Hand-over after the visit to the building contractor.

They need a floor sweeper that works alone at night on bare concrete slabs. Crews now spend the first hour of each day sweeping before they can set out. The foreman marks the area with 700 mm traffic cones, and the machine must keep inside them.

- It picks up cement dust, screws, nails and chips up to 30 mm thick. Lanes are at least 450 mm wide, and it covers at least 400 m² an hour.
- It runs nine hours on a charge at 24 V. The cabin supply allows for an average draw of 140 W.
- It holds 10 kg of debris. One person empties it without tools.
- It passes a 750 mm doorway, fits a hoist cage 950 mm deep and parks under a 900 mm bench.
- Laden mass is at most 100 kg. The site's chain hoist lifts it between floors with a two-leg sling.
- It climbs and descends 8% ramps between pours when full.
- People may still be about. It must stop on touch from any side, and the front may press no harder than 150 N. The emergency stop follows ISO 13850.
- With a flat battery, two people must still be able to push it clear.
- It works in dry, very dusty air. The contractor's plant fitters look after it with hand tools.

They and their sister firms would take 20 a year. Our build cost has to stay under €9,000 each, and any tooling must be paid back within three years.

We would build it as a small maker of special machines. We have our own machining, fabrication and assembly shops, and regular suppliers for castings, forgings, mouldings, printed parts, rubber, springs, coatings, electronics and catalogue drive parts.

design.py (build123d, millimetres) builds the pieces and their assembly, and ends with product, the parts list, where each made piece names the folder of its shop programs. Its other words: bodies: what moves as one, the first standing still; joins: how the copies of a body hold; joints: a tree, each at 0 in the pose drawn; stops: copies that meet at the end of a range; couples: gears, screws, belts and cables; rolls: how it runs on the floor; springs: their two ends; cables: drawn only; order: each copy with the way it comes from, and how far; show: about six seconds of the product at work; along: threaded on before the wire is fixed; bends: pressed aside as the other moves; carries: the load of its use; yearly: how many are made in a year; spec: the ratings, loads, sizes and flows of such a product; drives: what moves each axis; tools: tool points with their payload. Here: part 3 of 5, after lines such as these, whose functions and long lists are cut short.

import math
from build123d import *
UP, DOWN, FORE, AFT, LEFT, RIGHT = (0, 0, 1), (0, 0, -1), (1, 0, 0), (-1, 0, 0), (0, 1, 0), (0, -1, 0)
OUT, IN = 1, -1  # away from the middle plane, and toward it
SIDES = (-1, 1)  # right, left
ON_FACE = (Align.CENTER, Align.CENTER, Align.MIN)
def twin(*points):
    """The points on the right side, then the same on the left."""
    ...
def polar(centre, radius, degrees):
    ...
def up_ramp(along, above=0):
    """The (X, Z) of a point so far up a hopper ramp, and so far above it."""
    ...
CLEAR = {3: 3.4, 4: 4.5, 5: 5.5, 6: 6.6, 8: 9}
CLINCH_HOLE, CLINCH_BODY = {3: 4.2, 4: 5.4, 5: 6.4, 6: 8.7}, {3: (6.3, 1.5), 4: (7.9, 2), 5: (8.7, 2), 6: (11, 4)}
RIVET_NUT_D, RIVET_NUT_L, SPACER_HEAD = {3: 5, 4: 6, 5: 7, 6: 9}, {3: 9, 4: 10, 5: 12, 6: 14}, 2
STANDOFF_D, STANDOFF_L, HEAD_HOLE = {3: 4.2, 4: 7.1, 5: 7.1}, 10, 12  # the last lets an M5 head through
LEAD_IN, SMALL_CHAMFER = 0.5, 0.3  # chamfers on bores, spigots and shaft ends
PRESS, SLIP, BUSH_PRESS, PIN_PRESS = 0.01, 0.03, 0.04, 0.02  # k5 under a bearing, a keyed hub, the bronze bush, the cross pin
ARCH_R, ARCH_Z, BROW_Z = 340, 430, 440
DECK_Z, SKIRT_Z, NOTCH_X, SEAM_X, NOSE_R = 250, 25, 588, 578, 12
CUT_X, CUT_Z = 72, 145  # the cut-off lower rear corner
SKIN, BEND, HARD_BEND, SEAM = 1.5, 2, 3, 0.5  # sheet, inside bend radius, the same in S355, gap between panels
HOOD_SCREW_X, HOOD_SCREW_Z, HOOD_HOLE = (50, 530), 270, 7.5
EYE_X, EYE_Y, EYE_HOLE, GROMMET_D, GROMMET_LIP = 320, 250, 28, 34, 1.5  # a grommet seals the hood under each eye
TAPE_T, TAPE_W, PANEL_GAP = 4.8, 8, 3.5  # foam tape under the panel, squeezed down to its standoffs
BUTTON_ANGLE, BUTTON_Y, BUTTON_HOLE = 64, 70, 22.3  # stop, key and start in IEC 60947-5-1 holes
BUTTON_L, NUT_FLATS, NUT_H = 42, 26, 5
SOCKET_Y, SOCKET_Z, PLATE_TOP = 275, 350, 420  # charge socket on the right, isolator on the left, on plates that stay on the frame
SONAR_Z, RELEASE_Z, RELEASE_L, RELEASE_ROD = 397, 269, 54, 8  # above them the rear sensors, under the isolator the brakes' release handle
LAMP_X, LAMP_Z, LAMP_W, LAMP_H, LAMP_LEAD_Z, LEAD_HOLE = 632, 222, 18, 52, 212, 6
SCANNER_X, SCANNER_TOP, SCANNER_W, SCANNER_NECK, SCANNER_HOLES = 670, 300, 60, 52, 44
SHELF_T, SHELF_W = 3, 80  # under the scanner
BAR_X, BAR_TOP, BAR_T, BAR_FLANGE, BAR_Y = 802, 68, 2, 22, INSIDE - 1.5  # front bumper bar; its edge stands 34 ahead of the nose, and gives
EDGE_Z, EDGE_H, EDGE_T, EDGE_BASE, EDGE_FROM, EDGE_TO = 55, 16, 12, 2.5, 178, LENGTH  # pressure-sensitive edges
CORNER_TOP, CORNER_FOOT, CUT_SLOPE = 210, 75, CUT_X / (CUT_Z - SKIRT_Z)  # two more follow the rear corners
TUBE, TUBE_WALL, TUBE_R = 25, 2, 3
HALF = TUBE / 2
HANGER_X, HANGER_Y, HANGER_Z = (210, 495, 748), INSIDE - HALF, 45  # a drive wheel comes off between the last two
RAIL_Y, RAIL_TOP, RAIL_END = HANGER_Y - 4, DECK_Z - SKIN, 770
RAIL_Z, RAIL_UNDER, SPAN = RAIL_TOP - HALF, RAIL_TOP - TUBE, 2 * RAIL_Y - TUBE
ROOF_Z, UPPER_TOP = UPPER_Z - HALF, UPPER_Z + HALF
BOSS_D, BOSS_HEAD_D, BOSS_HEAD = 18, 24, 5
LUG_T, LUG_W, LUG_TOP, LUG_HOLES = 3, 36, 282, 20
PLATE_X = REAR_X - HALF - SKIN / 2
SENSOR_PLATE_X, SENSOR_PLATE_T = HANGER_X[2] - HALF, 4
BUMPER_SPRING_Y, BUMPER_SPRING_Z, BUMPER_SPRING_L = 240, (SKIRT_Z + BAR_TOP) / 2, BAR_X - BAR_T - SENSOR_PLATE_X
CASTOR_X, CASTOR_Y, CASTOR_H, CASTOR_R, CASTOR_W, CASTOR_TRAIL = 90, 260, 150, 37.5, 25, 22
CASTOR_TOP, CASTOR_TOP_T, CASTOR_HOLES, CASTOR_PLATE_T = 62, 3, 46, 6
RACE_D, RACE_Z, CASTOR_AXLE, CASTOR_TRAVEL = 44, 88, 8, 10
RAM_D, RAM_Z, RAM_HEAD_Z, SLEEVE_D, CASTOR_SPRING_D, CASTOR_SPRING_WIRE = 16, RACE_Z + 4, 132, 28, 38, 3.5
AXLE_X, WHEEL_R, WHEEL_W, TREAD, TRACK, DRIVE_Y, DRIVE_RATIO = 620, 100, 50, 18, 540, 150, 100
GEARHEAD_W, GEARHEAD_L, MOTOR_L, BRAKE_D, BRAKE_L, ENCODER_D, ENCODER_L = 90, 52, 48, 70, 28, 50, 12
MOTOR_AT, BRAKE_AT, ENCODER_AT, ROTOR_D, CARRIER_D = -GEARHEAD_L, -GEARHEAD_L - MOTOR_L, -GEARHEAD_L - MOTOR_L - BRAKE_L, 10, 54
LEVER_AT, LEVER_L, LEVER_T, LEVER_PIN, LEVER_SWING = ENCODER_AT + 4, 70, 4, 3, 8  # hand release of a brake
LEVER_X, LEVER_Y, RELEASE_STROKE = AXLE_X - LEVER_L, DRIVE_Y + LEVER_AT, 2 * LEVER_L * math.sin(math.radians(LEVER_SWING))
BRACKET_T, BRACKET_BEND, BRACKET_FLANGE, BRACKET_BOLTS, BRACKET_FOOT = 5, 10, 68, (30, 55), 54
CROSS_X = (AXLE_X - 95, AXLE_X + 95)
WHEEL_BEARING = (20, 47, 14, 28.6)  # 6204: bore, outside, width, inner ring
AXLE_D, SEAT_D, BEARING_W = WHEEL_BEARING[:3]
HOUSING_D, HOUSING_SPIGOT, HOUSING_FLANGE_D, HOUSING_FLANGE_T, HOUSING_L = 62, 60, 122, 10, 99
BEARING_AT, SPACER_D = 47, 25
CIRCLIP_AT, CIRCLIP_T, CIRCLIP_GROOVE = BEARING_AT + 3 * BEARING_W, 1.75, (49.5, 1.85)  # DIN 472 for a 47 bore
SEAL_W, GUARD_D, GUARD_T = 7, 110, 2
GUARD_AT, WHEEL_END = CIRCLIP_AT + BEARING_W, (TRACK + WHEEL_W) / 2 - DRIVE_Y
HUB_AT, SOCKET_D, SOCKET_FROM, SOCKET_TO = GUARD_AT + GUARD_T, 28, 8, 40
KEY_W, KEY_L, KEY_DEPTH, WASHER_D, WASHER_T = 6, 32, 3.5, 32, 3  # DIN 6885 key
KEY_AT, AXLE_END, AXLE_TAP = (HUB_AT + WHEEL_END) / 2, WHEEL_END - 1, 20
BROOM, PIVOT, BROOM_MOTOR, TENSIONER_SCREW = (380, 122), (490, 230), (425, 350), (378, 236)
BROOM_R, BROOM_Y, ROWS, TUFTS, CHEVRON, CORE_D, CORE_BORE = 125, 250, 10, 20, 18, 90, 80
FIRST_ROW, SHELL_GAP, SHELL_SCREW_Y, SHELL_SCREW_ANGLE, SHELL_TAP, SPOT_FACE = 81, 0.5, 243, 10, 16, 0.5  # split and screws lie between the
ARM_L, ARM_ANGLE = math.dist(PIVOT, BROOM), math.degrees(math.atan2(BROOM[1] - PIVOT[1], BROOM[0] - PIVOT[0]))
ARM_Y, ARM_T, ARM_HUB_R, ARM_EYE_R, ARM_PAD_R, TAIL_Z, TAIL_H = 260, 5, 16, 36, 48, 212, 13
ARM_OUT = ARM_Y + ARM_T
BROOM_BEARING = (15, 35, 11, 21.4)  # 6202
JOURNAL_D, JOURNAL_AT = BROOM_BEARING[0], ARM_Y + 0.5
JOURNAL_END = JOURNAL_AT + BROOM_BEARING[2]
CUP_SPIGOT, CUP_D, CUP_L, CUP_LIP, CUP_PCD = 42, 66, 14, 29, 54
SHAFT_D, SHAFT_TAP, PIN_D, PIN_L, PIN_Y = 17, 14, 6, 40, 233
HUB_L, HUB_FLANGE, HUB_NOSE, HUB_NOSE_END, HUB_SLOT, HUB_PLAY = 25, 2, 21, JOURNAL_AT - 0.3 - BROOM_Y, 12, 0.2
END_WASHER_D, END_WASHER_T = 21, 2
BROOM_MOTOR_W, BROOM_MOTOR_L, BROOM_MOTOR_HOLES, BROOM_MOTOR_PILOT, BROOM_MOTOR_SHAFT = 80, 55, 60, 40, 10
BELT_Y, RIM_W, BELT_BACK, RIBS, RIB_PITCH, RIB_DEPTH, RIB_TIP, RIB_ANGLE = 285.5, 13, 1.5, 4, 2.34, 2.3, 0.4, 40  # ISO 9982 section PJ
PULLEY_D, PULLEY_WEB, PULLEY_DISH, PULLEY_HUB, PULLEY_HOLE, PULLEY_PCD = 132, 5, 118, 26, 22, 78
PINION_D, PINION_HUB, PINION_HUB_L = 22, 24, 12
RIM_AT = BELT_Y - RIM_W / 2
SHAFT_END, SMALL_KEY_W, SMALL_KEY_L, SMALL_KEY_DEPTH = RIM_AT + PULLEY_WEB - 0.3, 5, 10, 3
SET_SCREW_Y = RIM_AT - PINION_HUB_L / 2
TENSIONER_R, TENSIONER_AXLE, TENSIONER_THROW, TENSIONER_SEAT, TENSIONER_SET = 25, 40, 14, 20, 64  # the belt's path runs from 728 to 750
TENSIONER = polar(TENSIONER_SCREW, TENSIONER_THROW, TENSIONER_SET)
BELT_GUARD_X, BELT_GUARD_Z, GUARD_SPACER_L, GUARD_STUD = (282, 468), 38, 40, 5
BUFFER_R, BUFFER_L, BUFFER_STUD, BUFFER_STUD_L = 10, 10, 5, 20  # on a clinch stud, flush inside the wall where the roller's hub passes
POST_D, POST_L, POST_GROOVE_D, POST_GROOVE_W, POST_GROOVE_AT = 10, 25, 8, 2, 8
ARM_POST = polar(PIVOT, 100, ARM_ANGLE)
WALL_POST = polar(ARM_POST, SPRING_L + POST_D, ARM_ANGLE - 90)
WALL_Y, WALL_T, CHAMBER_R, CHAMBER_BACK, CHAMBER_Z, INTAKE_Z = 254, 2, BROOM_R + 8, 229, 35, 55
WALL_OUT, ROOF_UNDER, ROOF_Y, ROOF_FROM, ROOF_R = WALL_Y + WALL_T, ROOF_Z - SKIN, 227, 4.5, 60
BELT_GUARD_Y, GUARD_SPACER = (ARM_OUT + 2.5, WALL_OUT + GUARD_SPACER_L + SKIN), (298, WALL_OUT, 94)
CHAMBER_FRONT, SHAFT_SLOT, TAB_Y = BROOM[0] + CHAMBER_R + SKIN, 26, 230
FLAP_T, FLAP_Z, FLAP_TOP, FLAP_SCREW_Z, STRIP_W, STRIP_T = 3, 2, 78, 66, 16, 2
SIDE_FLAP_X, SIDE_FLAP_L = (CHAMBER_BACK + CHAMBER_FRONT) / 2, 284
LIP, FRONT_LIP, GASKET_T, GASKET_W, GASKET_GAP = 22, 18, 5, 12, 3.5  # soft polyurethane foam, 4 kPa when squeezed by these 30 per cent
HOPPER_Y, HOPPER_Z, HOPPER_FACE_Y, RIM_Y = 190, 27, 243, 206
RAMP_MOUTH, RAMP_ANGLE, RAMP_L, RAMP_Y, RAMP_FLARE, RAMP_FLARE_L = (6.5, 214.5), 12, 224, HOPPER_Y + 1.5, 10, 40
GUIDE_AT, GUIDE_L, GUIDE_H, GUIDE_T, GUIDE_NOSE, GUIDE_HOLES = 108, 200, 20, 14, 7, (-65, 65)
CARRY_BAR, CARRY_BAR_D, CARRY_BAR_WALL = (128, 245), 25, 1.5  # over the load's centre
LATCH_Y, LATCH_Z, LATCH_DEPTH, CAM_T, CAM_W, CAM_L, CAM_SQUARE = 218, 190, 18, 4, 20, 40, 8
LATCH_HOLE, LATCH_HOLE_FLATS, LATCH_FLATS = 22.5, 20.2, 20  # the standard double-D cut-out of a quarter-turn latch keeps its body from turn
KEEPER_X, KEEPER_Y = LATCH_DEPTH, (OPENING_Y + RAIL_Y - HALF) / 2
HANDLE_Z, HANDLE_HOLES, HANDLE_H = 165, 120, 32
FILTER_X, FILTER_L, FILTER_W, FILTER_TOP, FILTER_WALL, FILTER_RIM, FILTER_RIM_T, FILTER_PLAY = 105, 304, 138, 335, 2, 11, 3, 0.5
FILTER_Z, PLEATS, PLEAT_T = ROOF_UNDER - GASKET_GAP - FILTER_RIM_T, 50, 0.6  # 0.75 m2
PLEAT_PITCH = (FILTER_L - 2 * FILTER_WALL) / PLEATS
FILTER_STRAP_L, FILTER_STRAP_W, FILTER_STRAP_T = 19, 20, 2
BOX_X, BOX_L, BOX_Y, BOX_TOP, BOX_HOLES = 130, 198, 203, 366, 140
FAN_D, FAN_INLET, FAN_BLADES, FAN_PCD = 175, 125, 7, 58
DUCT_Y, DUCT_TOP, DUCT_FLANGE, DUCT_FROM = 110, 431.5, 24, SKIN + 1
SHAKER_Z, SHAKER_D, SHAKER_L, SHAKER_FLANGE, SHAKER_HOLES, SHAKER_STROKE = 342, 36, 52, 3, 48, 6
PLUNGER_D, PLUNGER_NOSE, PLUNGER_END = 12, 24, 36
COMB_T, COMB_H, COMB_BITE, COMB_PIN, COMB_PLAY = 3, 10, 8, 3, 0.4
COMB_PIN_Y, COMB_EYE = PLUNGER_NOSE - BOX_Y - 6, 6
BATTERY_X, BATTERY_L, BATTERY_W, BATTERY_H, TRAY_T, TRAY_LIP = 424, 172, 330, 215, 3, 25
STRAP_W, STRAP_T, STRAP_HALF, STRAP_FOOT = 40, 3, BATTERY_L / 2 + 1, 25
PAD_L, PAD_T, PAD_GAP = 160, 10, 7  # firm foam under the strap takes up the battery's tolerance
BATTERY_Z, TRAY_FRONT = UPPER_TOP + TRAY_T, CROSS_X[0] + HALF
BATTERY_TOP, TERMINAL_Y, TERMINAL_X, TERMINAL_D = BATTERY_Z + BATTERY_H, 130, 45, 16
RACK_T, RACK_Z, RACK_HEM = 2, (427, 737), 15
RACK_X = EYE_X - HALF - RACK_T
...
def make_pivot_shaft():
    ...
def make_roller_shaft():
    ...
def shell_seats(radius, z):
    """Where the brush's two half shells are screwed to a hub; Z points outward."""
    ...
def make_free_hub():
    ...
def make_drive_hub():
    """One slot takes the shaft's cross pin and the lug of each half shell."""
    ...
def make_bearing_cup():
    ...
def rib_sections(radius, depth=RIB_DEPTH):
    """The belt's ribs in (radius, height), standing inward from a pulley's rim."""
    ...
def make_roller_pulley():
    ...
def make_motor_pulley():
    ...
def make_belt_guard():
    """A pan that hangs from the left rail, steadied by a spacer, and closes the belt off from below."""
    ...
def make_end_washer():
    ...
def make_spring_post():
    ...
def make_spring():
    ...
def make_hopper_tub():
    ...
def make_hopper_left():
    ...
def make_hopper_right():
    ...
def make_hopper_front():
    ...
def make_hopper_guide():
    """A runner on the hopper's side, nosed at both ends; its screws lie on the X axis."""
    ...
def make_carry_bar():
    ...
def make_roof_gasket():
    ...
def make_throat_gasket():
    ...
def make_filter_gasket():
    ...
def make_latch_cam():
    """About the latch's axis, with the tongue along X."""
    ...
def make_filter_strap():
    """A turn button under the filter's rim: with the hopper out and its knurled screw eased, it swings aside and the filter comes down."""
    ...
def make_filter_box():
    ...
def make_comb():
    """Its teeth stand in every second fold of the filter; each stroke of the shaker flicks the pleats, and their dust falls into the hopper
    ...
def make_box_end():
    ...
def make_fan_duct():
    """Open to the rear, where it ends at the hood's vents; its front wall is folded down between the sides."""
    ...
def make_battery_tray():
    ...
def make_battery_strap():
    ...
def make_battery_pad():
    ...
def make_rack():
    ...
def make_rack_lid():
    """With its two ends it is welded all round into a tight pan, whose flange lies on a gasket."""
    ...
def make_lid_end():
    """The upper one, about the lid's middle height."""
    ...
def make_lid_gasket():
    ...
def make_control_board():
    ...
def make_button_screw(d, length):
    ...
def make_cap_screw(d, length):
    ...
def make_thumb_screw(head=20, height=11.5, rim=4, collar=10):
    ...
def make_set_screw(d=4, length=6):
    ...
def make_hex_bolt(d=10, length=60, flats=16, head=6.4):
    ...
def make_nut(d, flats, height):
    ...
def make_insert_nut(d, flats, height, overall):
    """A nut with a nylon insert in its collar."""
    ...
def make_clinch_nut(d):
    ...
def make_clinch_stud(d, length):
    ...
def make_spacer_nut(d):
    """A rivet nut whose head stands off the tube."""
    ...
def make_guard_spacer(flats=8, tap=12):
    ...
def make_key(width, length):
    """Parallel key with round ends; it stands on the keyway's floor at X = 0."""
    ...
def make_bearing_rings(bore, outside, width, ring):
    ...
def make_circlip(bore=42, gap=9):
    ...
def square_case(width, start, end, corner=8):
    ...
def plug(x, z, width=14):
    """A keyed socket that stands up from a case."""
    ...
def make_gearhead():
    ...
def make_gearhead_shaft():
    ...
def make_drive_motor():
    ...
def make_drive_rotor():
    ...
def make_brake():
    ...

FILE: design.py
def make_brake_lever(width=8):
    """The hand release: a yoke on two pins, whose cams lift the armature."""
    inner, faces = BRAKE_D / 2 + 1, (LEVER_AT - LEVER_T / 2, LEVER_AT + LEVER_T / 2)
    with BuildPart() as lever:
        barrel(2 * (inner + width), *faces)
        block((-BRAKE_D, BRAKE_D), (width / 2, BRAKE_D), faces, Mode.SUBTRACT)
        along_z(window((-6, 6), (-LEVER_L - 6, 0)), *faces)
        barrel(2 * inner, *faces, Mode.SUBTRACT)
        with Locations(*[(s * BRAKE_D / 2, 0, LEVER_AT) for s in SIDES]):
            Cylinder(LEVER_PIN / 2, 9.8, rotation=(0, 90, 0))
        drill([(0, -LEVER_L, LEVER_AT)], UP, 2.5)
    return lever.part


def make_encoder():
    with BuildPart() as encoder:
        barrel(ENCODER_D, ENCODER_AT - ENCODER_L, ENCODER_AT)
        barrel(ROTOR_D + 1, ENCODER_AT - ENCODER_L + 2, ENCODER_AT, Mode.SUBTRACT)
        plug(ENCODER_D / 2, ENCODER_AT - ENCODER_L / 2, 10)
    return encoder.part


def make_wheel_hub():
    with BuildPart() as hub:
        barrel(2 * (WHEEL_R - TREAD), WHEEL_END - WHEEL_W, WHEEL_END)
        barrel(2 * (WHEEL_R - TREAD - 6), WHEEL_END - WHEEL_W, WHEEL_END, Mode.SUBTRACT)
        barrel(2 * (WHEEL_R - TREAD), KEY_AT - 8, KEY_AT)
        barrel(46, HUB_AT, WHEEL_END)
        Hole(AXLE_D / 2)
        block((0, AXLE_D / 2 + KEY_W - KEY_DEPTH + 0.3), (-KEY_W / 2, KEY_W / 2), (HUB_AT, WHEEL_END), Mode.SUBTRACT)
        with PolarLocations(50, 5):
            Hole(14)
    return hub.part


def make_tyre():
    with BuildPart() as tyre:
        barrel(2 * WHEEL_R, WHEEL_END - WHEEL_W, WHEEL_END)
        fillet(tyre.edges().filter_by(GeomType.CIRCLE), 8)
        Hole(WHEEL_R - TREAD)
    return tyre.part


def make_castor_top():
    with BuildPart() as top:
        square_case(CASTOR_TOP, CASTOR_H - CASTOR_TOP_T, CASTOR_H, 6)
        barrel(SLEEVE_D, RAM_Z + CASTOR_TRAVEL, CASTOR_H)
        barrel(RAM_D + 0.1, RAM_Z, RAM_HEAD_Z, Mode.SUBTRACT)
        barrel(RAM_D + 6, RAM_HEAD_Z, CASTOR_H, Mode.SUBTRACT)
        with Locations((0, 0, CASTOR_H)), GridLocations(CASTOR_HOLES, CASTOR_HOLES, 2, 2):
            Hole(CLEAR[6] / 2)
    return top.part


def make_castor_ram():
    with BuildPart() as ram:
        barrel(RAM_D + 5, RAM_HEAD_Z, RAM_HEAD_Z + 4)
        barrel(RAM_D, RAM_Z, RAM_HEAD_Z)
        barrel(CASTOR_SPRING_D + 2, RACE_Z, RAM_Z)
        barrel(12, RACE_Z - 8, RACE_Z)
    return ram.part


def make_castor_fork():
    leg, axle = CASTOR_W / 2 + 1, (-CASTOR_TRAIL, CASTOR_R)
    with BuildPart() as fork:
        barrel(RACE_D, RACE_Z - 8, RACE_Z)
        barrel(12.1, RACE_Z - 8, RACE_Z, Mode.SUBTRACT)
        for y in (-leg - 2.5, leg):
            along_y(outline([(axle[0] - 9, axle[1] - 9), (axle[0] + 8, axle[1] - 9), (14, RACE_Z - 6), (-16, RACE_Z - 6), (axle[0] - 9, axle[1] + 12)], 2), y, y + 2.5)
        with Locations((axle[0], 0, axle[1])):
            Cylinder(CASTOR_AXLE / 2, 2 * leg + 7, rotation=(90, 0, 0))
    return fork.part


def make_castor_wheel():
    with BuildPart() as wheel:
        Cylinder(CASTOR_R, CASTOR_W)
        fillet(wheel.edges().filter_by(GeomType.CIRCLE), 5)
        barrel(18, -CASTOR_W / 2 - 0.8, CASTOR_W / 2 + 0.8)
        Hole(CASTOR_AXLE / 2 + 0.05)
    return wheel.part

def make_brush(root=4.5, tip=12):
    """One half shell, changed from below by its two screws: five rows of tufts in chevrons, which carry dirt toward the middle."""
    # The floor bends the tufts back by 3; all are drawn that short
    pitch, reach = 2 * (BROOM_Y - tip) / (TUFTS - 1), math.sqrt(BROOM[1] ** 2 - tip**2)
    heights = [pitch * (k - (TUFTS - 1) / 2) for k in range(TUFTS)]
    with BuildPart() as brush:
        barrel(CORE_D, -BROOM_Y, BROOM_Y)
        block((-CORE_D, SHELL_GAP / 2), (-CORE_D, CORE_D), (-BROOM_Y, BROOM_Y), Mode.SUBTRACT)
        with Locations(*[Location((0, 0, z), (0, 0, FIRST_ROW - 360 / ROWS * row - CHEVRON * abs(z) / BROOM_Y)) * Location((CORE_D / 2 - 2, 0, 0), (0, 90, 0)) for row in range(ROWS // 2) for z in heights]):
            Cone(root, tip, reach - CORE_D / 2 + 2, align=ON_FACE)
        barrel(CORE_BORE, -BROOM_Y, BROOM_Y, Mode.SUBTRACT)
        block((CORE_BORE / 2 - 9, CORE_BORE / 2 + 1), (-PIN_D / 2, PIN_D / 2), (BROOM_Y - HUB_L, BROOM_Y - HUB_L + HUB_SLOT - 1))
        with Locations(*[shell_seats(CORE_D / 2, s * SHELL_SCREW_Y)[0] for s in SIDES]):
            CounterBoreHole(CLEAR[5] / 2, 5.2, SPOT_FACE, CORE_D - CORE_BORE)
    return brush.part


def make_broom_motor():
    with BuildPart() as motor:
        square_case(BROOM_MOTOR_W, -12, 0)
        square_case(BROOM_MOTOR_W - 2, -BROOM_MOTOR_L, -12, 20)
        barrel(BROOM_MOTOR_PILOT, 0, 3)
        plug(BROOM_MOTOR_W / 2, -BROOM_MOTOR_L / 2)
        barrel(BROOM_MOTOR_SHAFT + 0.1, 4 - BROOM_MOTOR_L, 3, Mode.SUBTRACT)
        barrel(37, 10 - BROOM_MOTOR_L, -10, Mode.SUBTRACT)
        with Locations(*MOTOR_SCREWS):
            Hole(5 / 2, 11)
    return motor.part


def make_broom_rotor():
    end = BELT_Y + RIM_W / 2 - ARM_Y
    with BuildPart() as rotor:
        barrel(BROOM_MOTOR_SHAFT - 0.02, 5 - BROOM_MOTOR_L, end)
        barrel(36, 11 - BROOM_MOTOR_L, -11)
        block((BROOM_MOTOR_SHAFT / 2 - 0.5, BROOM_MOTOR_SHAFT), (-5, 5), (6, end), Mode.SUBTRACT)
    return rotor.part


def make_belt():
    """In the plane of the pulleys, drawn in (X, Z)."""
    path = wrapped((BROOM, PULLEY_D / 2), (BROOM_MOTOR, PINION_D / 2), (TENSIONER, -TENSIONER_R - BELT_BACK))
    span, half = path.edges().filter_by(GeomType.LINE).sort_by(SortBy.LENGTH)[-1], RIBS * RIB_PITCH / 2
    outward = Vector((span % 0).Y, -(span % 0).X)
    with BuildPart() as belt:
        with BuildSketch(Plane(span @ 0, x_dir=outward, z_dir=span % 0)):
            Rectangle(BELT_BACK, 2 * half, align=(Align.MIN, Align.CENTER))
            add(rib_sections(0, RIB_DEPTH - 0.5))
        sweep(path=path)
    return belt.part


def make_tensioner_axle():
    """An eccentric: turned under its screw, it sets the belt's tension."""
    end = BELT_Y + RIM_W / 2 - ARM_OUT
    with BuildPart() as axle:
        barrel(TENSIONER_AXLE, 0, end)
        with Locations((TENSIONER_THROW, 0, end)):
            CounterBoreHole(CLEAR[5] / 2, 4.5, end - TENSIONER_SEAT)
    return axle.part


def make_tensioner_roller():
    return disc(2 * TENSIONER_R, TENSIONER_AXLE + 0.1, RIM_W)


def make_filter():
    with BuildPart() as frame:
        along_z(filter_outline(), FILTER_Z, FILTER_TOP)
        chamfer(frame.edges().group_by(Axis.Z)[-1], 2 * LEAD_IN)
        along_z(filter_outline(FILTER_RIM), FILTER_Z, FILTER_Z + FILTER_RIM_T)
        along_z(filter_outline(-FILTER_WALL), FILTER_Z, FILTER_TOP, Mode.SUBTRACT)
    return frame.part


def make_filter_pleats():
    width, length, depth, mouth = FILTER_W / 2 - FILTER_WALL, FILTER_L / 2 - FILTER_WALL, FILTER_TOP - FILTER_Z - PLEAT_T, PLEAT_PITCH / 2 - PLEAT_T
    with BuildPart() as pleats:
        with BuildSketch(Plane.YZ):
            add(window((-length, length), (FILTER_Z, FILTER_TOP), 0))
            with Locations((0, FILTER_TOP)), GridLocations(PLEAT_PITCH, 0, PLEATS, 1):
                Polygon((-mouth, 0), (0, -depth), (mouth, 0), align=None, mode=Mode.SUBTRACT)
            with Locations((0, FILTER_Z)), GridLocations(PLEAT_PITCH, 0, PLEATS + 1, 1):
                Polygon((mouth, 0), (0, depth), (-mouth, 0), align=None, mode=Mode.SUBTRACT)
        extrude(amount=width, both=True)
    return pleats.part


def make_fan_motor():
    """It hangs from its flange at Z = 0."""
    with BuildPart() as motor:
        barrel(FAN_PCD + 14, -9, 0)
        barrel(54, -38, -9)
        with PolarLocations(FAN_PCD / 2, 4, 45):
            Hole(4 / 2, 8)
    return motor.part


def make_impeller():
    low = BOX_TOP + 2 - (DUCT_TOP - SKIN)
    with BuildPart() as wheel:
        barrel(FAN_D, low, low + 2)
        barrel(FAN_INLET, low, low + 2, Mode.SUBTRACT)
        barrel(FAN_D, -12, -10)
        barrel(62, -42, -10)
        with BuildSketch(Plane.XY.offset(low + 1)):
            for k in range(FAN_BLADES):
                start = 360 / FAN_BLADES * k
                SlotArc(Edge.make_three_point_arc(*[polar((0, 0), r, start - lag) for r, lag in ((56, 0), (70, 24), (FAN_D / 2 - 2, 42))]), 2)
        extrude(amount=-11 - low - 1)
        barrel(54.2, -38.5, -10, Mode.SUBTRACT)
    return wheel.part


def make_shaker():
    """It stands on its flange at Z = 0."""
    with BuildPart() as coil:
        along_z(window((-SHAKER_D / 2 - 1, SHAKER_D / 2 + 1), (-SHAKER_HOLES / 2 - 6, SHAKER_HOLES / 2 + 6)), 0, SHAKER_FLANGE)
        barrel(SHAKER_D, 0, SHAKER_L)
        barrel(PLUNGER_D + 0.2, 0, SHAKER_FLANGE, Mode.SUBTRACT)
        barrel(PLUNGER_D + 4.2, SHAKER_FLANGE, PLUNGER_END + SHAKER_STROKE, Mode.SUBTRACT)
        with GridLocations(0, SHAKER_HOLES, 1, 2):
            Hole(CLEAR[4] / 2)
    return coil.part


def make_shaker_plunger():
    """Its forked end takes the comb."""
    pin = -BOX_Y - COMB_PIN_Y
    with BuildPart() as plunger:
        barrel(PLUNGER_D + 4, SHAKER_FLANGE, PLUNGER_END)
        barrel(PLUNGER_D, -PLUNGER_NOSE, SHAKER_FLANGE)
        block((-PLUNGER_D, PLUNGER_D), (-COMB_T / 2 - 0.1, COMB_T / 2 + 0.1), (-PLUNGER_NOSE, pin + COMB_EYE + 0.05), Mode.SUBTRACT)
        drill([(0, 0, pin)], LEFT, COMB_PIN - PIN_PRESS, PLUNGER_D)
    return plunger.part


def make_battery():
    with BuildPart() as battery:
        along_z(window((-BATTERY_L / 2, BATTERY_L / 2), (-BATTERY_W / 2, BATTERY_W / 2), 10), 0, BATTERY_H)
        chamfer(battery.edges().group_by(Axis.Z)[-1], 3)
        with Locations(*[(x, y, BATTERY_H) for x, y in ((TERMINAL_X, TERMINAL_Y), (-TERMINAL_X, TERMINAL_Y), (-TERMINAL_X, -TERMINAL_Y))]):
            Cylinder(TERMINAL_D / 2, 18, align=ON_FACE)
    return battery.part


def sockets(ports, depth):
    with Locations(*[(u, v, depth) for u, v in ports.values()]):
        Box(12, 10, PLUG_H, align=ON_FACE)


def make_control_unit(size, ports):
    """A finned case that is screwed to the rack from behind."""
    width, height, depth = size
    with BuildPart() as unit:
        Box(width, height, depth, align=ON_FACE)
        with Locations((0, -5, depth)), GridLocations(8, 0, int(width / 8) - 1, 1):
            Box(4, 40, 16, mode=Mode.SUBTRACT)
        sockets(ports, depth)
        with Locations(*[(-s * (width / 2 - 12), s * (height / 2 - 12)) for s in SIDES]):
            Hole(4 / 2, 10)
    return unit.part


def make_din_rail():
    """EN 60715, 35 x 7.5."""
    lip, web, under = DIN_RAIL_W / 2, DIN_RAIL_W / 2 - 4, DIN_RAIL_H - 1
    with BuildPart() as rail:
        along_x(folded([(-lip, under), (-web, under), (-web, 0), (web, 0), (web, under), (lip, under)], 1, [0.8] * 4), -DIN_L / 2, DIN_L / 2)
        drill([(DIN_Y - y, 0, 0) for x, y, z in DIN_SCREWS], UP, CLEAR[4])
    return rail.part


def make_din_unit(size, ports):
    width, height, depth = size
    with BuildPart() as unit:
        block((-width / 2, width / 2), (-height / 2, height / 2), (DIN_RAIL_H, DIN_RAIL_H + depth))
        # Two sprung catches hook under the rail's lips
        for s in SIDES:
            lip, under = s * DIN_RAIL_W / 2, DIN_RAIL_H - 1
            block((-width / 2, width / 2), (lip - s * 1.5, lip + s * 3), (DIN_RAIL_H, 24), Mode.SUBTRACT)
            along_x(outline([(lip, 25), (lip, under), (lip - s * 0.6, under), (lip + s * 0.4, 4), (lip + s * 1.5, 4), (lip + s * 1.5, 25)]), -width / 2, width / 2)
        sockets(ports, DIN_RAIL_H + depth)
    return unit.part


def make_cable_entry():
    """Ready-made leads pass its window with their plugs and lugs; then they are laid into the inserts, and these are pressed in."""
    with BuildPart() as entry:
        along_z(window((-ENTRY_SIZE[1] / 2, ENTRY_SIZE[1] / 2), (-ENTRY_SIZE[0] / 2, ENTRY_SIZE[0] / 2)), 0, ENTRY_SIZE[2])
        Box(ENTRY_ROWS * ENTRY_PITCH, ENTRY_COLUMNS * ENTRY_PITCH, ENTRY_SIZE[2], align=ON_FACE, mode=Mode.SUBTRACT)
        with GridLocations(ENTRY_SCREWS, 0, 2, 1):
            Hole(4 / 2)
    return entry.part


def make_entry_insert():
    # Each slit hole has a membrane that grips its cable, or stays shut; drawn open
    with BuildPart() as insert:
        Box(ENTRY_ROWS * ENTRY_PITCH, ENTRY_PITCH, ENTRY_SIZE[2], align=ON_FACE)
        with GridLocations(ENTRY_PITCH, 0, ENTRY_ROWS, 1):
            Hole(3.5)
            Box(0.3, ENTRY_PITCH, ENTRY_SIZE[2], align=(Align.CENTER, Align.MIN, Align.MIN), mode=Mode.SUBTRACT)
    return insert.part


def make_cable_clip():
    """A saddle with a snap gate; the cable runs along X."""
    with BuildPart() as clip:
        Box(2 * CLIP_W, CLIP_W, 1.5, align=ON_FACE)
        along_x(window((-CLIP_W / 2, CLIP_W / 2), (0, CLIP_RISE + CLIP_W / 2), 2), -2.5, 2.5)
        along_x(window((-5, 5), (CLIP_RISE - 5, CLIP_RISE + 5), 2), -2.5, 2.5, Mode.SUBTRACT)
    return clip.part


def make_sensor():
    width, height, depth = SENSOR_SIZE
    with BuildPart() as sensor:
        along_z(window((-height / 2, height / 2), (-width / 2, width / 2), 2), 0, depth)
        with GridLocations(SENSOR_HOLES, 0, 2, 1):
            Hole(CLEAR[3] / 2)
    return sensor.part


def make_scanner():
    base, top = RAIL_TOP - 1 - RAIL_UNDER, SCANNER_TOP - RAIL_UNDER
    with BuildPart() as scanner:
        square_case(SCANNER_W, 0, base, 5)
        with BuildSketch(Plane.XZ):
            Polygon((0, base), (SCANNER_NECK / 2, base), (SCANNER_NECK / 2, base + 14), (23, base + 16), (20.5, top - 8), (21.5, top - 8), (21.5, top - 3), (18.5, top), (0, top), align=None)
        revolve(axis=Axis.Z)
        block((-SCANNER_W / 2 - PLUG_H, 0), (-12, 12), (HALF - 5, HALF + 5))
        with GridLocations(SCANNER_HOLES, SCANNER_HOLES, 2, 2):
            Hole(3 / 2, 8)
    return scanner.part


def edge_section():
    """A rubber D on a stiff base."""
    with BuildSketch() as section:
        Rectangle(EDGE_H, EDGE_T, align=(Align.CENTER, Align.MIN))
        fillet(section.vertices().group_by(Axis.Y)[-1], 6)
    return section.sketch


def make_safety_edge(start, end, screws):
    """It lies along X, with its base at Z = 0."""
    with BuildPart() as edge:
        along_x(edge_section(), start, end)
        with Locations(*[(x, 0, EDGE_T) for x in screws]):
            CounterBoreHole(CLEAR[4] / 2, 4.1, EDGE_T - EDGE_BASE)
    return edge.part


def make_corner_edge():
    """Its base is bent to follow the cut-off rear corner."""
    with BuildPart() as edge:
        with BuildLine(Plane.XZ) as path:
            FilletPolyline((0, CORNER_TOP), (0, CUT_Z), (CUT_SLOPE * (CUT_Z - CORNER_FOOT), CORNER_FOOT), radius=6)
        sweep(Plane((0, 0, CORNER_TOP), x_dir=LEFT, z_dir=UP) * edge_section(), path=path.wire())
        with Locations(*seats([(0, 0, z) for x, y, z in inside(CORNER_SCREWS)], AFT, EDGE_T)):
            CounterBoreHole(CLEAR[4] / 2, 4.1, EDGE_T - EDGE_BASE)
    return edge.part


def make_lamp():
    with BuildPart() as lamp:
        along_z(window((-LAMP_H / 2, LAMP_H / 2), (-LAMP_W / 2, LAMP_W / 2), 6), 0, 3)
        fillet(lamp.edges().group_by(Axis.Z)[-1], 1.5)
    return lamp.part


def make_panel_device(head, height, length=BUTTON_L):
    """A device for a 22.3 hole: collar and head outside, M22 barrel and terminals inside."""
    with BuildPart() as device:
        barrel(29, 0, 4)
        barrel(22, -14, 0)
        barrel(19, -length, height - 2)
        barrel(head, max(height - 12, 4), height)
        fillet(device.edges().group_by(Axis.Z)[-1], min(head / 8, height - 5))
    return device.part


def make_stop_plate(width=60, thickness=1, hole=30):
    """The yellow ground of the stop button; it bends to the operator panel, round the button's collar."""
    face, half = ARCH_R + PANEL_GAP + SKIN, math.degrees(width / 2 / ARCH_R)
    with BuildPart() as plate:
        along_y(arch_sector(BUTTON_ANGLE - half, BUTTON_ANGLE + half, face, face + thickness), -width / 2, width / 2)
        with Locations(on_arch(BUTTON_ANGLE, 0, PANEL_GAP + SKIN)):
            Hole(hole / 2, 6)
    return plate.part


def make_key_switch():
    with BuildPart() as switch:
        add(make_panel_device(21, 9))
        block((-9, 9), (-1, 1), (8, 24))
    return switch.part


def make_isolator():
    """It goes in from behind the sheet, whose inner face is Z = 0."""
    with BuildPart() as isolator:
        barrel(46, -BUTTON_L + 8, 0)
        barrel(22, 0, 12)
        block((-9, 9), (-3, 3), (12, 28))
        with Locations((0, 0, -BUTTON_L)), GridLocations(0, 24, 1, 2):
            Cylinder(4, 8, align=ON_FACE)
    return isolator.part


def make_release_body():
    """A device for a 22.3 hole; the Bowden cable's sheath sits in its far end, beside a switch."""
    with BuildPart() as body:
        barrel(29, 0, 4)
        barrel(22, -14, 0)
        barrel(19, -RELEASE_L, 0)
        barrel(RELEASE_ROD + 0.1, -RELEASE_L + 6, 4, Mode.SUBTRACT)
        barrel(RELEASE_ROD + 4.2, -RELEASE_L + 6, -RELEASE_L + 12 + RELEASE_STROKE, Mode.SUBTRACT)
        Hole(1.25)
    return body.part


def make_release_handle():
    # Pulled out, it is locked by a twist
    with BuildPart() as handle:
        barrel(RELEASE_ROD + 4, -RELEASE_L + 6, -RELEASE_L + 12)
        barrel(RELEASE_ROD, -RELEASE_L + 6, 22)
        along_z(window((-7, 7), (-25, 25), 6), 20, 32)
    return handle.part


def make_latch_body():
    with BuildPart() as body:
        barrel(28, -3, 0)
        along_z(double_d(22, LATCH_FLATS), 0, LATCH_DEPTH - 0.1)
        Hole(6.05)
    return body.part


def make_latch_knob():
    with BuildPart() as knob:
        barrel(20, -8, -3)
        along_z(window((-18, 18), (-3, 3), 2.5), -20, -7)
        barrel(12, -3, LATCH_DEPTH)
        block((-CAM_SQUARE / 2, CAM_SQUARE / 2), (-CAM_SQUARE / 2, CAM_SQUARE / 2), (LATCH_DEPTH, LATCH_DEPTH + CAM_T - 0.3))
        barrel(5, 3, LATCH_DEPTH + CAM_T, Mode.SUBTRACT)
    return knob.part


def make_handle(bar=10):
    with BuildPart() as handle:
        with BuildLine(Plane.YZ) as path:
            FilletPolyline((-HANDLE_HOLES / 2, 0), (-HANDLE_HOLES / 2, HANDLE_H - bar / 2), (HANDLE_HOLES / 2, HANDLE_H - bar / 2), (HANDLE_HOLES / 2, 0), radius=12)
        with BuildSketch():
            with Locations((0, -HANDLE_HOLES / 2)):
                Circle(bar / 2)
        sweep(path=path.wire())
        with GridLocations(0, HANDLE_HOLES, 1, 2):
            Hole(5 / 2, 12)
    return handle.part


# ---------------------------------------------------------------- assembly

if __name__ == "__main__":
    m3x8, m3x12, m3x16 = (make_button_screw(3, length) for length in (8, 12, 16))
    m4x6, m4x8, m4x10, m4x12 = (make_button_screw(4, length) for length in (6, 8, 10, 12))
    m5x8, m5x10, m5x14, m5x16, m5x30 = (make_button_screw(5, length) for length in (8, 10, 14, 16, 30))
    m6x10, m6x12, m6x16 = (make_button_screw(6, length) for length in (10, 12, 16))
    m8x20, m8x30 = make_cap_screw(8, 20), make_cap_screw(8, 30)
    clinch3, clinch4, clinch5, clinch6 = (make_clinch_nut(d) for d in CLINCH_HOLE)
    rivet3, rivet4, rivet5, rivet6 = (disc(RIVET_NUT_D[d], d, RIVET_NUT_L[d]) for d in RIVET_NUT_D)
    wheel_inner, wheel_outer = make_bearing_rings(*WHEEL_BEARING)
    broom_inner, broom_outer = make_bearing_rings(*BROOM_BEARING)
    panel_nut, sensor, boss, post, end_washer = make_nut(22, NUT_FLATS, NUT_H), make_sensor(), make_boss(), make_spring_post(), make_end_washer()
    long_strip, driver = make_long_strip(), make_control_unit(DRIVER_SIZE, DRIVER_PORTS)

    def each(places, piece):
        return [place * piece for place in places]

    def beside(y, x=0):
        return [Pos(x, side * y, 0) for side in SIDES]

    def turned(x, y, z):
        """On the left as drawn, on the right turned half round."""
        return [Pos(x, side * y, z) * Rot(0, 0, 90 - 90 * side) for side in SIDES]

    def drives(*lengths):
        return [on_drive(side, length) for side in SIDES for length in lengths or (0,)]

    def ends(centre, y):
        return [on_axis(centre, side * y) for side in SIDES]

    def hung(point, way, lift):
        """A flap or strip that hangs from its row of screws."""
        return Plane(Vector(point) + Vector(way) * lift, x_dir=Vector(UP).cross(Vector(way)), z_dir=way).location

    front_flap, rear_flap = ((CHAMBER_FRONT, 0, FLAP_SCREW_Z), FORE), ((CHAMBER_BACK + SKIN, 0, FLAP_SCREW_Z), FORE)
    side_flaps = [((SIDE_FLAP_X, side * WALL_OUT, FLAP_SCREW_Z), (0, side, 0)) for side in SIDES]
    latches = [Plane(p, x_dir=(0, side, 0), z_dir=FORE).location for p, side in zip(LATCHES, SIDES)]
    buttons, nut_sag = (0, BUTTON_Y, -BUTTON_Y), ARCH_R - math.sqrt(ARCH_R**2 - (NUT_FLATS / 2) ** 2)
    spring_y, spring_foot = -ARM_OUT - POST_GROOVE_AT, polar(ARM_POST, POST_D / 2, ARM_ANGLE - 90)
    spring_way = (WALL_POST[0] - ARM_POST[0], 0, WALL_POST[1] - ARM_POST[1])
    clips = [*seats([(CROSS_X[1], y, RAIL_UNDER) for y in FRONT_CLIP_Y], DOWN), *[place * Rot(0, 0, 90) for place in seats(twin((LAMP_X, RAIL_Y, RAIL_UNDER)), DOWN)],
             *seats([(EYE_X, y, UPPER_TOP) for y in HOOP_CLIP_Y], UP), *seats(twin((HANGER_X[0] - HALF, HANGER_Y, 90)), AFT)]
    (guide_x, guide_z), shaker = up_ramp(GUIDE_AT, GUIDE_H / 2), on_axis((FILTER_X, SHAKER_Z), -BOX_Y)
    guides = [Pos(guide_x, side * HOPPER_Y, guide_z) * Rot(0, -RAMP_ANGLE, 0) * Rot(90 * side, 0, 0) for side in SIDES]
    spring_feet, spring_heads = (twin((x, BUMPER_SPRING_Y, BUMPER_SPRING_Z)) for x in (SENSOR_PLATE_X, BAR_X - BAR_T))
    sonars, release = twin((PLATE_X, SOCKET_Y, SONAR_Z)), [(PLATE_X, SOCKET_Y, RELEASE_Z)]
    entries = seats(twin((RACK_X + RACK_T, ENTRY_Y, ENTRY_Z)), FORE)

    assembly = Compound(children=[
        # Frame
        *each(beside(RAIL_Y), make_rail()),  # Rail
        make_front_tube(),  # Front tube-1
        make_middle_tube(),  # Middle tube-1
        make_rear_tube(),  # Rear tube-1
        make_hoop_tube(),  # Hoop tube-1
        make_lifting_beam(),  # Lifting beam-1
        *each(beside(RAIL_Y), make_hoop_post()),  # Hoop post
        *each(beside(RAIL_Y), make_rear_post()),  # Rear post
        *each(beside(KEEPER_Y), make_keeper()),  # Keeper
        *each(beside(RAIL_Y), make_castor_post()),  # Castor post
        *each(turned(CASTOR_X, CASTOR_Y, CASTOR_H), make_castor_plate()),  # Castor plate
        *each([place for pair in zip(*[turned(x, HANGER_Y, 0) for x in HANGER_X[:2]]) for place in pair], make_hanger()),  # Hanger
        *each(turned(HANGER_X[2], HANGER_Y, 0), make_front_hanger()),  # Front hanger
        *each(turned(SENSOR_PLATE_X - SENSOR_PLATE_T / 2, 0, 0), make_sensor_plate()),  # Sensor plate
        *each(seats(HEIGHT_SCREWS + EYES, UP), boss),  # Boss
        *each(seats(DRIVE_BOLTS, UP), rivet6),  # Drive nut
        *each(seats(RACK_BOLTS, FORE), rivet6),  # Rack nut
        *each(seats(TAB_SCREWS, UP), rivet6),  # Tab nut
        *each(seats(LUG_SCREWS, DOWN), rivet5),  # Lug nut
        *each(seats(DECK_SCREWS, DOWN), rivet5),  # Deck nut
        *each(seats(SHELF_SCREWS, UP), rivet5),  # Shelf nut
        *each(seats(HOOP_NUTS, DOWN), rivet5),  # Tray nut
        *each(seats(TRAY_LEG_SCREWS, AFT), rivet5),  # Tray leg nut
        *each(seats(PLATE_SCREWS, FORE), rivet5),  # Plate nut
        *each(seats(BELT_GUARD_SCREWS, UP), rivet5),  # Guard nut
        *each(seats(COVER_SWITCH_SCREWS, AFT), rivet3),  # Cover switch nut
        *each(seats(SIDE_EDGE_SCREWS, IN), rivet4),  # Side edge nut
        *each(seats(CORNER_SCREWS, FORE), make_spacer_nut(4)),  # Corner nut
        *each(seats(BUMPER_SCREWS, OUT), make_spacer_nut(6)),  # Bumper nut
        *each(clips, make_cable_clip()),  # Cable clip
        # Castors
        *each(beside(CASTOR_Y, CASTOR_X), make_castor_top()),  # Castor top
        *each(beside(CASTOR_Y, CASTOR_X), make_castor_ram()),  # Castor ram
        *each(seats(twin((CASTOR_X, CASTOR_Y, RAM_Z)), UP), disc(CASTOR_SPRING_D, CASTOR_SPRING_D - 2 * CASTOR_SPRING_WIRE, CASTOR_H - CASTOR_TOP_T - RAM_Z)),  # Castor spring
        *each(beside(CASTOR_Y, CASTOR_X), make_castor_fork()),  # Castor fork
        *each(ends((CASTOR_X - CASTOR_TRAIL, CASTOR_R), CASTOR_Y), make_castor_wheel()),  # Castor wheel
        *each(seats(CASTOR_SCREWS, DOWN, CASTOR_TOP_T), m6x10),  # Castor screw
        # Wheel drives
        *each(drives(), make_drive_bracket()),  # Drive bracket
        *each(seats(DRIVE_BOLTS, DOWN, BRACKET_T), make_cap_screw(6, 20)),  # Drive bolt
        *each(drives(), make_bearing_housing()),  # Bearing housing
        *each([place * Pos(x, y) for place in drives(BRACKET_T + HOUSING_FLANGE_T) for x, y in GEARHEAD_SCREWS], m8x30),  # Gearhead screw
        *each(drives(), make_gearhead()),  # Gearhead
        *each(drives(), make_gearhead_shaft()),  # Gearhead shaft
        *each(drives(), make_drive_motor()),  # Drive motor
        *each(drives(), make_drive_rotor()),  # Drive rotor
        *each(drives(), make_brake()),  # Brake
        *each([on_drive(side) * Rot(0, 0, 90 - 90 * side) for side in SIDES], make_brake_lever()),  # Brake lever
        *each(drives(), make_encoder()),  # Encoder
        *each(drives(), make_stub_axle()),  # Stub axle
        *each(drives(BEARING_AT, CIRCLIP_AT - BEARING_W), wheel_inner),  # Wheel bearing inner
        *each(drives(BEARING_AT, CIRCLIP_AT - BEARING_W), wheel_outer),  # Wheel bearing outer
        *each(drives(BEARING_AT + BEARING_W, CIRCLIP_AT), make_axle_spacer()),  # Axle spacer
        *each(drives(CIRCLIP_AT + 0.05), make_circlip()),  # Circlip
        *each(drives(HOUSING_L - SEAL_W), disc(SEAT_D, SPACER_D, SEAL_W)),  # Shaft seal
        *each(drives(GUARD_AT), make_guard_disc()),  # Guard disc
        *each([place * Pos(AXLE_D / 2 - KEY_DEPTH, 0, 0) for place in drives(KEY_AT)], make_key(KEY_W, KEY_L)),  # Wheel key
        *each(drives(), make_wheel_hub()),  # Wheel hub
        *each(drives(), make_tyre()),  # Tyre
        *each(drives(WHEEL_END), make_wheel_washer()),  # Wheel washer
        *each(drives(WHEEL_END + WASHER_T), m8x20),  # Wheel screw
        # Broom chamber
        make_right_wall(),  # Right wall-1
        make_left_wall(),  # Left wall-1
        make_chamber_roof(),  # Chamber roof-1
        make_chamber_back(),  # Chamber back-1
        make_deflector(),  # Deflector-1
        *each(ends(PIVOT, WALL_Y), make_pivot_boss()),  # Pivot boss
        *each(ends(PIVOT, WALL_OUT), make_pivot_bush()),  # Pivot bush
        *each(seats(ROOF_BOLTS, DOWN), clinch5),  # Roof nut
        *each(seats(ROOF_BOLTS, UP, SKIN + TUBE_WALL), m5x8),  # Roof bolt
        *each(seats(TAB_SCREWS, DOWN, WALL_T), m6x16),  # Tab screw
        hung(*front_flap, 0) * make_front_flap(),  # Front flap-1
        hung(*rear_flap, 0) * make_rear_flap(),  # Rear flap-1
        *each([hung(*place, 0) for place in side_flaps], make_side_flap()),  # Side flap
        *each([hung(*place, FLAP_T) for place in (front_flap, rear_flap)], long_strip),  # Long strip
        *each([hung(*place, FLAP_T) for place in side_flaps], make_short_strip()),  # Short strip

        *each(seats(FRONT_FLAP_SCREWS + REAR_FLAP_SCREWS, AFT), clinch4),  # Flap nut
        *each(seats(FRONT_FLAP_SCREWS + REAR_FLAP_SCREWS, FORE, SKIN + FLAP_T + STRIP_T), m4x10),  # Flap screw
        *each(seats(SIDE_FLAP_SCREWS, IN), clinch4),  # Side flap nut
        *each(seats(SIDE_FLAP_SCREWS, OUT, WALL_T + FLAP_T + STRIP_T), m4x10),  # Side flap screw
        *each(seats(BUFFER_SCREWS, OUT), make_clinch_stud(BUFFER_STUD, BUFFER_STUD_L)),  # Buffer screw
        *each(seats(BUFFER_SCREWS, OUT, WALL_T), disc(2 * BUFFER_R, CLEAR[5], BUFFER_L)),  # Buffer
        *each(seats(BUFFER_SCREWS, OUT, WALL_T + BUFFER_L), make_insert_nut(BUFFER_STUD, 8, 4.7, 6.2)),  # Buffer nut
        *each([Pos(x, y, TAIL_Z + 60) for x, y, z in HEIGHT_SCREWS], make_hex_bolt()),  # Height screw
        *each(seats(HEIGHT_SCREWS, UP, BOSS_HEAD), make_nut(10, 16, 8.4)),  # Lock nut
        # Arms, roller and belt drive
        Pos(0, -ARM_Y - ARM_T / 2, 0) * make_idler_arm(),  # Idler arm-1
        Pos(0, ARM_Y + ARM_T / 2, 0) * make_drive_arm(),  # Drive arm-1
        on_axis(PIVOT, 0) * make_pivot_shaft(),  # Pivot shaft-1
        *each(ends(PIVOT, ARM_OUT), end_washer),  # Pivot washer
        *each(ends(PIVOT, ARM_OUT + END_WASHER_T), m6x12),  # Pivot screw
        *each(ends(BROOM, ARM_Y), make_bearing_cup()),  # Bearing cup
        *each([place * Pos(x, y) for place in ends(BROOM, ARM_Y + CUP_L) for x, y in CUP_SCREWS], m5x14),  # Cup screw
        *each(ends(BROOM, JOURNAL_AT), broom_inner),  # Broom bearing inner
        *each(ends(BROOM, JOURNAL_AT), broom_outer),  # Broom bearing outer
        on_axis(BROOM, 0) * make_roller_shaft(),  # Roller shaft-1
        Pos(BROOM[0], PIN_Y, BROOM[1] - PIN_L / 2) * Cylinder(PIN_D / 2, PIN_L, align=ON_FACE),  # Cross pin-1
        on_axis(BROOM, -BROOM_Y) * Rot(0, 0, -2 * SHELL_SCREW_ANGLE) * make_free_hub(),  # Free hub-1
        on_axis(BROOM, BROOM_Y) * make_drive_hub(),  # Drive hub-1
        *each([on_axis(BROOM, 0) * Rot(0, 0, turn) for turn in (0, 180)], make_brush()),  # Brush
        *each([on_axis(BROOM, 0) * seat for s in SIDES for seat in shell_seats(CORE_D / 2 - SPOT_FACE, s * SHELL_SCREW_Y)], m5x16),  # Brush screw
        on_axis(BROOM, BELT_Y) * make_roller_pulley(),  # Roller pulley-1
        on_axis(BROOM, SHAFT_END - 0.5 - SMALL_KEY_L / 2) * Pos(JOURNAL_D / 2 - SMALL_KEY_DEPTH, 0, 0) * make_key(SMALL_KEY_W, SMALL_KEY_L),  # Pulley key-1
        *each([on_axis(BROOM, y) for y in (-JOURNAL_END, RIM_AT + PULLEY_WEB)], end_washer),  # Roller washer
        *each([on_axis(BROOM, y) for y in (-JOURNAL_END - END_WASHER_T, RIM_AT + PULLEY_WEB + END_WASHER_T)], m6x12),  # Roller screw
        on_axis(BROOM_MOTOR, ARM_Y) * make_broom_motor(),  # Broom motor-1
        on_axis(BROOM_MOTOR, ARM_Y) * make_broom_rotor(),  # Broom rotor-1
        *each([on_axis(BROOM_MOTOR, ARM_OUT) * Pos(x, y) for x, y in MOTOR_SCREWS], m5x14),  # Motor screw
        on_axis(BROOM_MOTOR, BELT_Y) * make_motor_pulley(),  # Motor pulley-1
        Pos(BROOM_MOTOR[0], SET_SCREW_Y, BROOM_MOTOR[1] + BROOM_MOTOR_SHAFT / 2 - 0.5 + 6) * make_set_screw(),  # Set screw-1
        Plane.XZ.offset(-BELT_Y).location * make_belt(),  # Belt-1
        on_axis(TENSIONER, ARM_OUT) * Rot(0, 0, -90 - TENSIONER_SET) * make_tensioner_axle(),  # Tensioner axle-1
        on_axis(TENSIONER, RIM_AT) * make_tensioner_roller(),  # Tensioner roller-1
        on_axis(TENSIONER_SCREW, ARM_OUT + TENSIONER_SEAT) * make_cap_screw(5, 25),  # Tensioner screw-1
        make_belt_guard(),  # Belt guard-1
        *each(seats(BELT_GUARD_SCREWS, DOWN, SKIN), m5x14),  # Guard screw
        seats([GUARD_SPACER], IN, WALL_T)[0] * clinch5,  # Spacer nut-1
        seats([GUARD_SPACER], OUT)[0] * make_guard_spacer(),  # Guard spacer-1
        seats([GUARD_SPACER], OUT, GUARD_SPACER_L + SKIN)[0] * m5x8,  # Spacer screw-1
        *each([on_axis(ARM_POST, -ARM_OUT), *seats([POST_SCREW], IN, -WALL_T - POST_L)], post),  # Spring post
        *each([on_axis(ARM_POST, -ARM_OUT - POST_L), on_axis(WALL_POST, -WALL_OUT - POST_L)], m5x30),  # Post screw
        seats([POST_SCREW], IN)[0] * clinch5,  # Post nut-1
        Plane((spring_foot[0], spring_y, spring_foot[1]), z_dir=spring_way).location * make_spring(),  # Spring-1
        # Hopper
        make_hopper_tub(),  # Hopper tub-1
        make_hopper_right(),  # Hopper right-1
        make_hopper_left(),  # Hopper left-1
        make_hopper_front(),  # Hopper front-1
        seats([(CARRY_BAR[0], SKIN - HOPPER_Y, CARRY_BAR[1])], LEFT)[0] * make_carry_bar(),  # Carry bar-1
        seats([(0, 0, HANDLE_Z)], AFT)[0] * make_handle(),  # Handle-1
        *each(seats(HANDLE_SCREWS, FORE), m5x10),  # Handle screw
        *each(latches, make_latch_body()),  # Latch body
        *each([place * Pos(0, 0, SKIN) for place in latches], panel_nut),  # Latch nut
        *each(latches, make_latch_knob()),  # Latch knob
        *each([place * Pos(0, 0, LATCH_DEPTH) for place in latches], make_latch_cam()),  # Latch cam
        *each(seats(LATCHES, FORE, LATCH_DEPTH + CAM_T), end_washer),  # Cam washer
        *each(seats(LATCHES, FORE, LATCH_DEPTH + CAM_T + END_WASHER_T), m5x10),  # Cam screw
        *each(guides, make_hopper_guide()),  # Hopper guide
        *each(seats(GUIDE_SCREWS, IN, SKIN), m5x14),  # Guide screw
        make_right_ramp(),  # Right ramp-1
        make_left_ramp(),  # Left ramp-1
        seats([(0, 0, ROOF_UNDER)], DOWN)[0] * make_roof_gasket(),  # Roof gasket-1
        seats([(CHAMBER_BACK, 0, 0)], AFT)[0] * make_throat_gasket(),  # Throat gasket-1
        # Filter and fan
        Pos(FILTER_X, 0, ROOF_UNDER - GASKET_T) * make_filter_gasket(),  # Filter gasket-1
        Pos(FILTER_X, 0, 0) * make_filter(),  # Filter-1
        Pos(FILTER_X, 0, 0) * make_filter_pleats(),  # Filter pleats-1
        *each(turned(FILTER_X, FILTER_SCREWS[1][1], FILTER_Z), make_filter_strap()),  # Filter strap
        *each(seats(FILTER_SCREWS, DOWN), disc(STANDOFF_D[5], 5, ROOF_Z - FILTER_Z)),  # Filter standoff
        *each(seats(FILTER_SCREWS, DOWN, ROOF_Z - FILTER_Z + FILTER_STRAP_T), make_thumb_screw()),  # Filter screw
        make_filter_box(),  # Filter box-1
        *each([Pos(BOX_X + s * (BOX_L - SKIN) / 2, 0, 0) for s in SIDES], make_box_end()),  # Box end
        *each(seats(BOX_SCREWS, DOWN), clinch5),  # Box nut
        *each(seats(BOX_SCREWS, UP, 2 * SKIN), m5x8),  # Box screw
        shaker * make_shaker(),  # Shaker-1
        shaker * make_shaker_plunger(),  # Shaker plunger-1
        Pos(FILTER_X, 0, 0) * make_comb(),  # Comb-1
        seats([(FILTER_X, COMB_PIN_Y, SHAKER_Z)], FORE, -PLUNGER_D / 2)[0] * Cylinder(COMB_PIN / 2, PLUNGER_D, align=ON_FACE),  # Comb pin-1
        *each(seats(SHAKER_SCREWS, IN), clinch4),  # Shaker nut
        *each(seats(SHAKER_SCREWS, OUT, SKIN + SHAKER_FLANGE), m4x8),  # Shaker screw
        make_fan_duct(),  # Fan duct-1
        *each(seats(DUCT_SCREWS, DOWN), clinch4),  # Duct nut
        *each(seats(DUCT_SCREWS, UP, 2 * SKIN), m4x6),  # Duct screw
        Pos(BOX_X, 0, DUCT_TOP - SKIN) * make_fan_motor(),  # Fan motor-1
        Pos(BOX_X, 0, DUCT_TOP - SKIN) * make_impeller(),  # Impeller-1
        *each(seats(FAN_SCREWS, UP), m4x8),  # Fan screw
        # Battery
        make_battery_tray(),  # Battery tray-1
        *each(seats(TRAY_SCREWS, UP, TRAY_T), m5x16),  # Tray screw
        *each(seats(TRAY_LEG_SCREWS, FORE, TRAY_T), m5x16),  # Tray leg screw
        Pos(BATTERY_X, 0, BATTERY_Z) * make_battery(),  # Battery-1
        Pos(BATTERY_X, 0, 0) * make_battery_strap(),  # Battery strap-1
        Pos(BATTERY_X, 0, BATTERY_TOP + PAD_GAP) * make_battery_pad(),  # Battery pad-1
        *each(seats([p for p in STRAP_SCREWS if p[0] > EYE_X], DOWN), clinch5),  # Strap nut
        *each(seats(STRAP_SCREWS, UP, TRAY_T + STRAP_T), m5x16),  # Strap screw
        # Control box
        make_rack(),  # Rack-1
        *each(seats(RACK_BOLTS, AFT, RACK_T), m6x16),  # Rack bolt
        *each([on_rack(place) for place in DRIVERS], driver),  # Motor driver
        on_rack(COMPUTER) * make_control_unit(COMPUTER_SIZE, COMPUTER_PORTS),  # Computer-1
        *each(seats(GEAR_SCREWS, FORE), m4x10),  # Gear screw
        on_rack((DIN_Y, DIN_Z)) * make_din_rail(),  # DIN rail-1
        *each(seats(DIN_SCREWS, FORE), clinch4),  # DIN nut
        *each(seats(DIN_SCREWS, AFT, RACK_T + 1), m4x6),  # DIN screw
        on_rack(FUSE) * make_din_unit(FUSE_SIZE, FUSE_PORTS),  # Fuse-1
        *each([on_rack(CONTACTOR), on_rack(SECOND_CONTACTOR)], make_din_unit(CONTACTOR_SIZE, CONTACTOR_PORTS)),  # Contactor
        on_rack(TERMINALS) * make_din_unit(TERMINAL_SIZE, TERMINAL_PORTS),  # Terminal block-1
        on_rack(RELAY) * make_din_unit(RELAY_SIZE, RELAY_PORTS),  # Safety relay-1
        on_rack(CONVERTER) * make_din_unit(CONVERTER_SIZE, CONVERTER_PORTS),  # Converter-1
        *each(seats(STANDOFFS, AFT), disc(STANDOFF_D[3], 3, STANDOFF_L)),  # Standoff
        on_rack(BOARD, STANDOFF_L - RACK_T) * make_control_board(),  # Control board-1
        *each(seats(STANDOFFS, AFT, STANDOFF_L + BOARD_T), m3x8),  # Board screw
        *each(entries, make_cable_entry()),  # Cable entry
        *each([place * Pos(0, (k - 1) * ENTRY_PITCH, 0) for place in entries for k in range(ENTRY_COLUMNS)], make_entry_insert()),  # Entry insert
        *each(seats(ENTRY_BOLTS, AFT), m4x10),  # Entry screw
        seats([HOOD_PLUG], AFT)[0] * make_panel_device(27, HOOD_PLUG_H, HOOD_PLUG_L),  # Hood plug-1
        seats([HOOD_PLUG], FORE, LID_T)[0] * panel_nut,  # Plug nut-1
        make_rack_lid(),  # Rack lid-1
        *each([Pos(0, 0, LID_MIDDLE) * Rot(turn, 0, 0) for turn in (0, 180)], make_lid_end()),  # Lid end
        seats([(RACK_X, 0, 0)], AFT)[0] * make_lid_gasket(),  # Lid gasket-1
        *each(seats(LID_SCREWS, AFT), disc(STANDOFF_D[4], 4, RACK_T + LID_GAP)),  # Lid nut
        *each(seats(LID_SCREWS, AFT, RACK_T + LID_GAP + LID_T), m4x6),  # Lid screw
        # Sensors
        make_scanner_shelf(),  # Scanner shelf-1
        *each(seats(SHELF_SCREWS, DOWN, SHELF_T), m5x16),  # Shelf screw
        Pos(SCANNER_X, 0, RAIL_UNDER) * make_scanner(),  # Scanner-1
        *each(seats(SCANNER_SCREWS, DOWN, SHELF_T), m3x8),  # Scanner screw
        *each(seats(twin((SENSOR_PLATE_X, DROP_Y, DROP_Z)) + twin((KEEPER_X, KEEPER_Y, REAR_DROP_Z)), FORE), sensor),  # Drop sensor
        *each(seats(DROP_SCREWS + REAR_DROP_SCREWS, FORE, SENSOR_SIZE[2]), m3x12),  # Drop screw
        seats([(EYE_X + HALF, *COVER_SWITCH)], FORE)[0] * sensor,  # Cover switch-1
        *each(seats(COVER_SWITCH_SCREWS, FORE, SENSOR_SIZE[2]), m3x16),  # Cover switch screw
        seats([(CHAMBER_BACK, *HOPPER_SWITCH)], AFT)[0] * sensor,  # Hopper switch-1
        *each(seats(HOPPER_SWITCH_SCREWS, AFT, SENSOR_SIZE[2]), m3x12),  # Hopper switch screw
        *each(seats(HOPPER_SWITCH_SCREWS, FORE, SKIN), clinch3),  # Hopper switch nut
        # Rear plates: charge socket, isolator, rear sensors and brake release
        turned(PLATE_X, 0, 0)[0] * make_socket_plate(),  # Socket plate-1
        Pos(PLATE_X, 0, 0) * make_switch_plate(),  # Switch plate-1
        *each(seats(PLATE_SCREWS, AFT, SKIN), m5x14),  # Plate screw
        seats([(PLATE_X, -SOCKET_Y, SOCKET_Z)], AFT, SKIN / 2)[0] * make_panel_device(27, 15),  # Charge socket-1
        seats([(PLATE_X, -SOCKET_Y, SOCKET_Z)], FORE, SKIN / 2)[0] * panel_nut,  # Socket nut-1
        seats([(PLATE_X, SOCKET_Y, SOCKET_Z)], AFT, -SKIN / 2)[0] * make_isolator(),  # Isolator-1
        seats([(PLATE_X, SOCKET_Y, SOCKET_Z)], AFT, SKIN / 2)[0] * panel_nut,  # Isolator nut-1
        *each(seats(sonars, AFT, SKIN / 2), make_panel_device(21, 6)),  # Sonar
        *each(seats(sonars, FORE, SKIN / 2), panel_nut),  # Sonar nut
        seats(release, AFT, SKIN / 2)[0] * make_release_body(),  # Release body-1
        seats(release, AFT, SKIN / 2)[0] * make_release_handle(),  # Release handle-1
        seats(release, FORE, SKIN / 2)[0] * panel_nut,  # Release nut-1
        # Lower covers and bumper
        make_right_panel(),  # Right panel-1
        make_left_panel(),  # Left panel-1
        *each([place for pair in zip(*[turned(x, 0, 0) for x in HOOD_SCREW_X]) for place in pair], make_hood_lug()),  # Hood lug
        *each(seats(HOOD_SCREWS, IN, LUG_T), clinch6),  # Hood nut
        *each(seats(LUG_SCREWS, UP, SKIN + LUG_T), m5x16),  # Lug screw
        make_nose(),  # Nose-1
        make_deck(),  # Deck-1
        *each(seats(DECK_SCREWS, UP, SKIN), m5x16),  # Deck screw
        Pos(SCANNER_X, 0, DECK_Z) * make_bezel(),  # Bezel-1
        *each(seats(BEZEL_SCREWS, DOWN), clinch4),  # Bezel nut
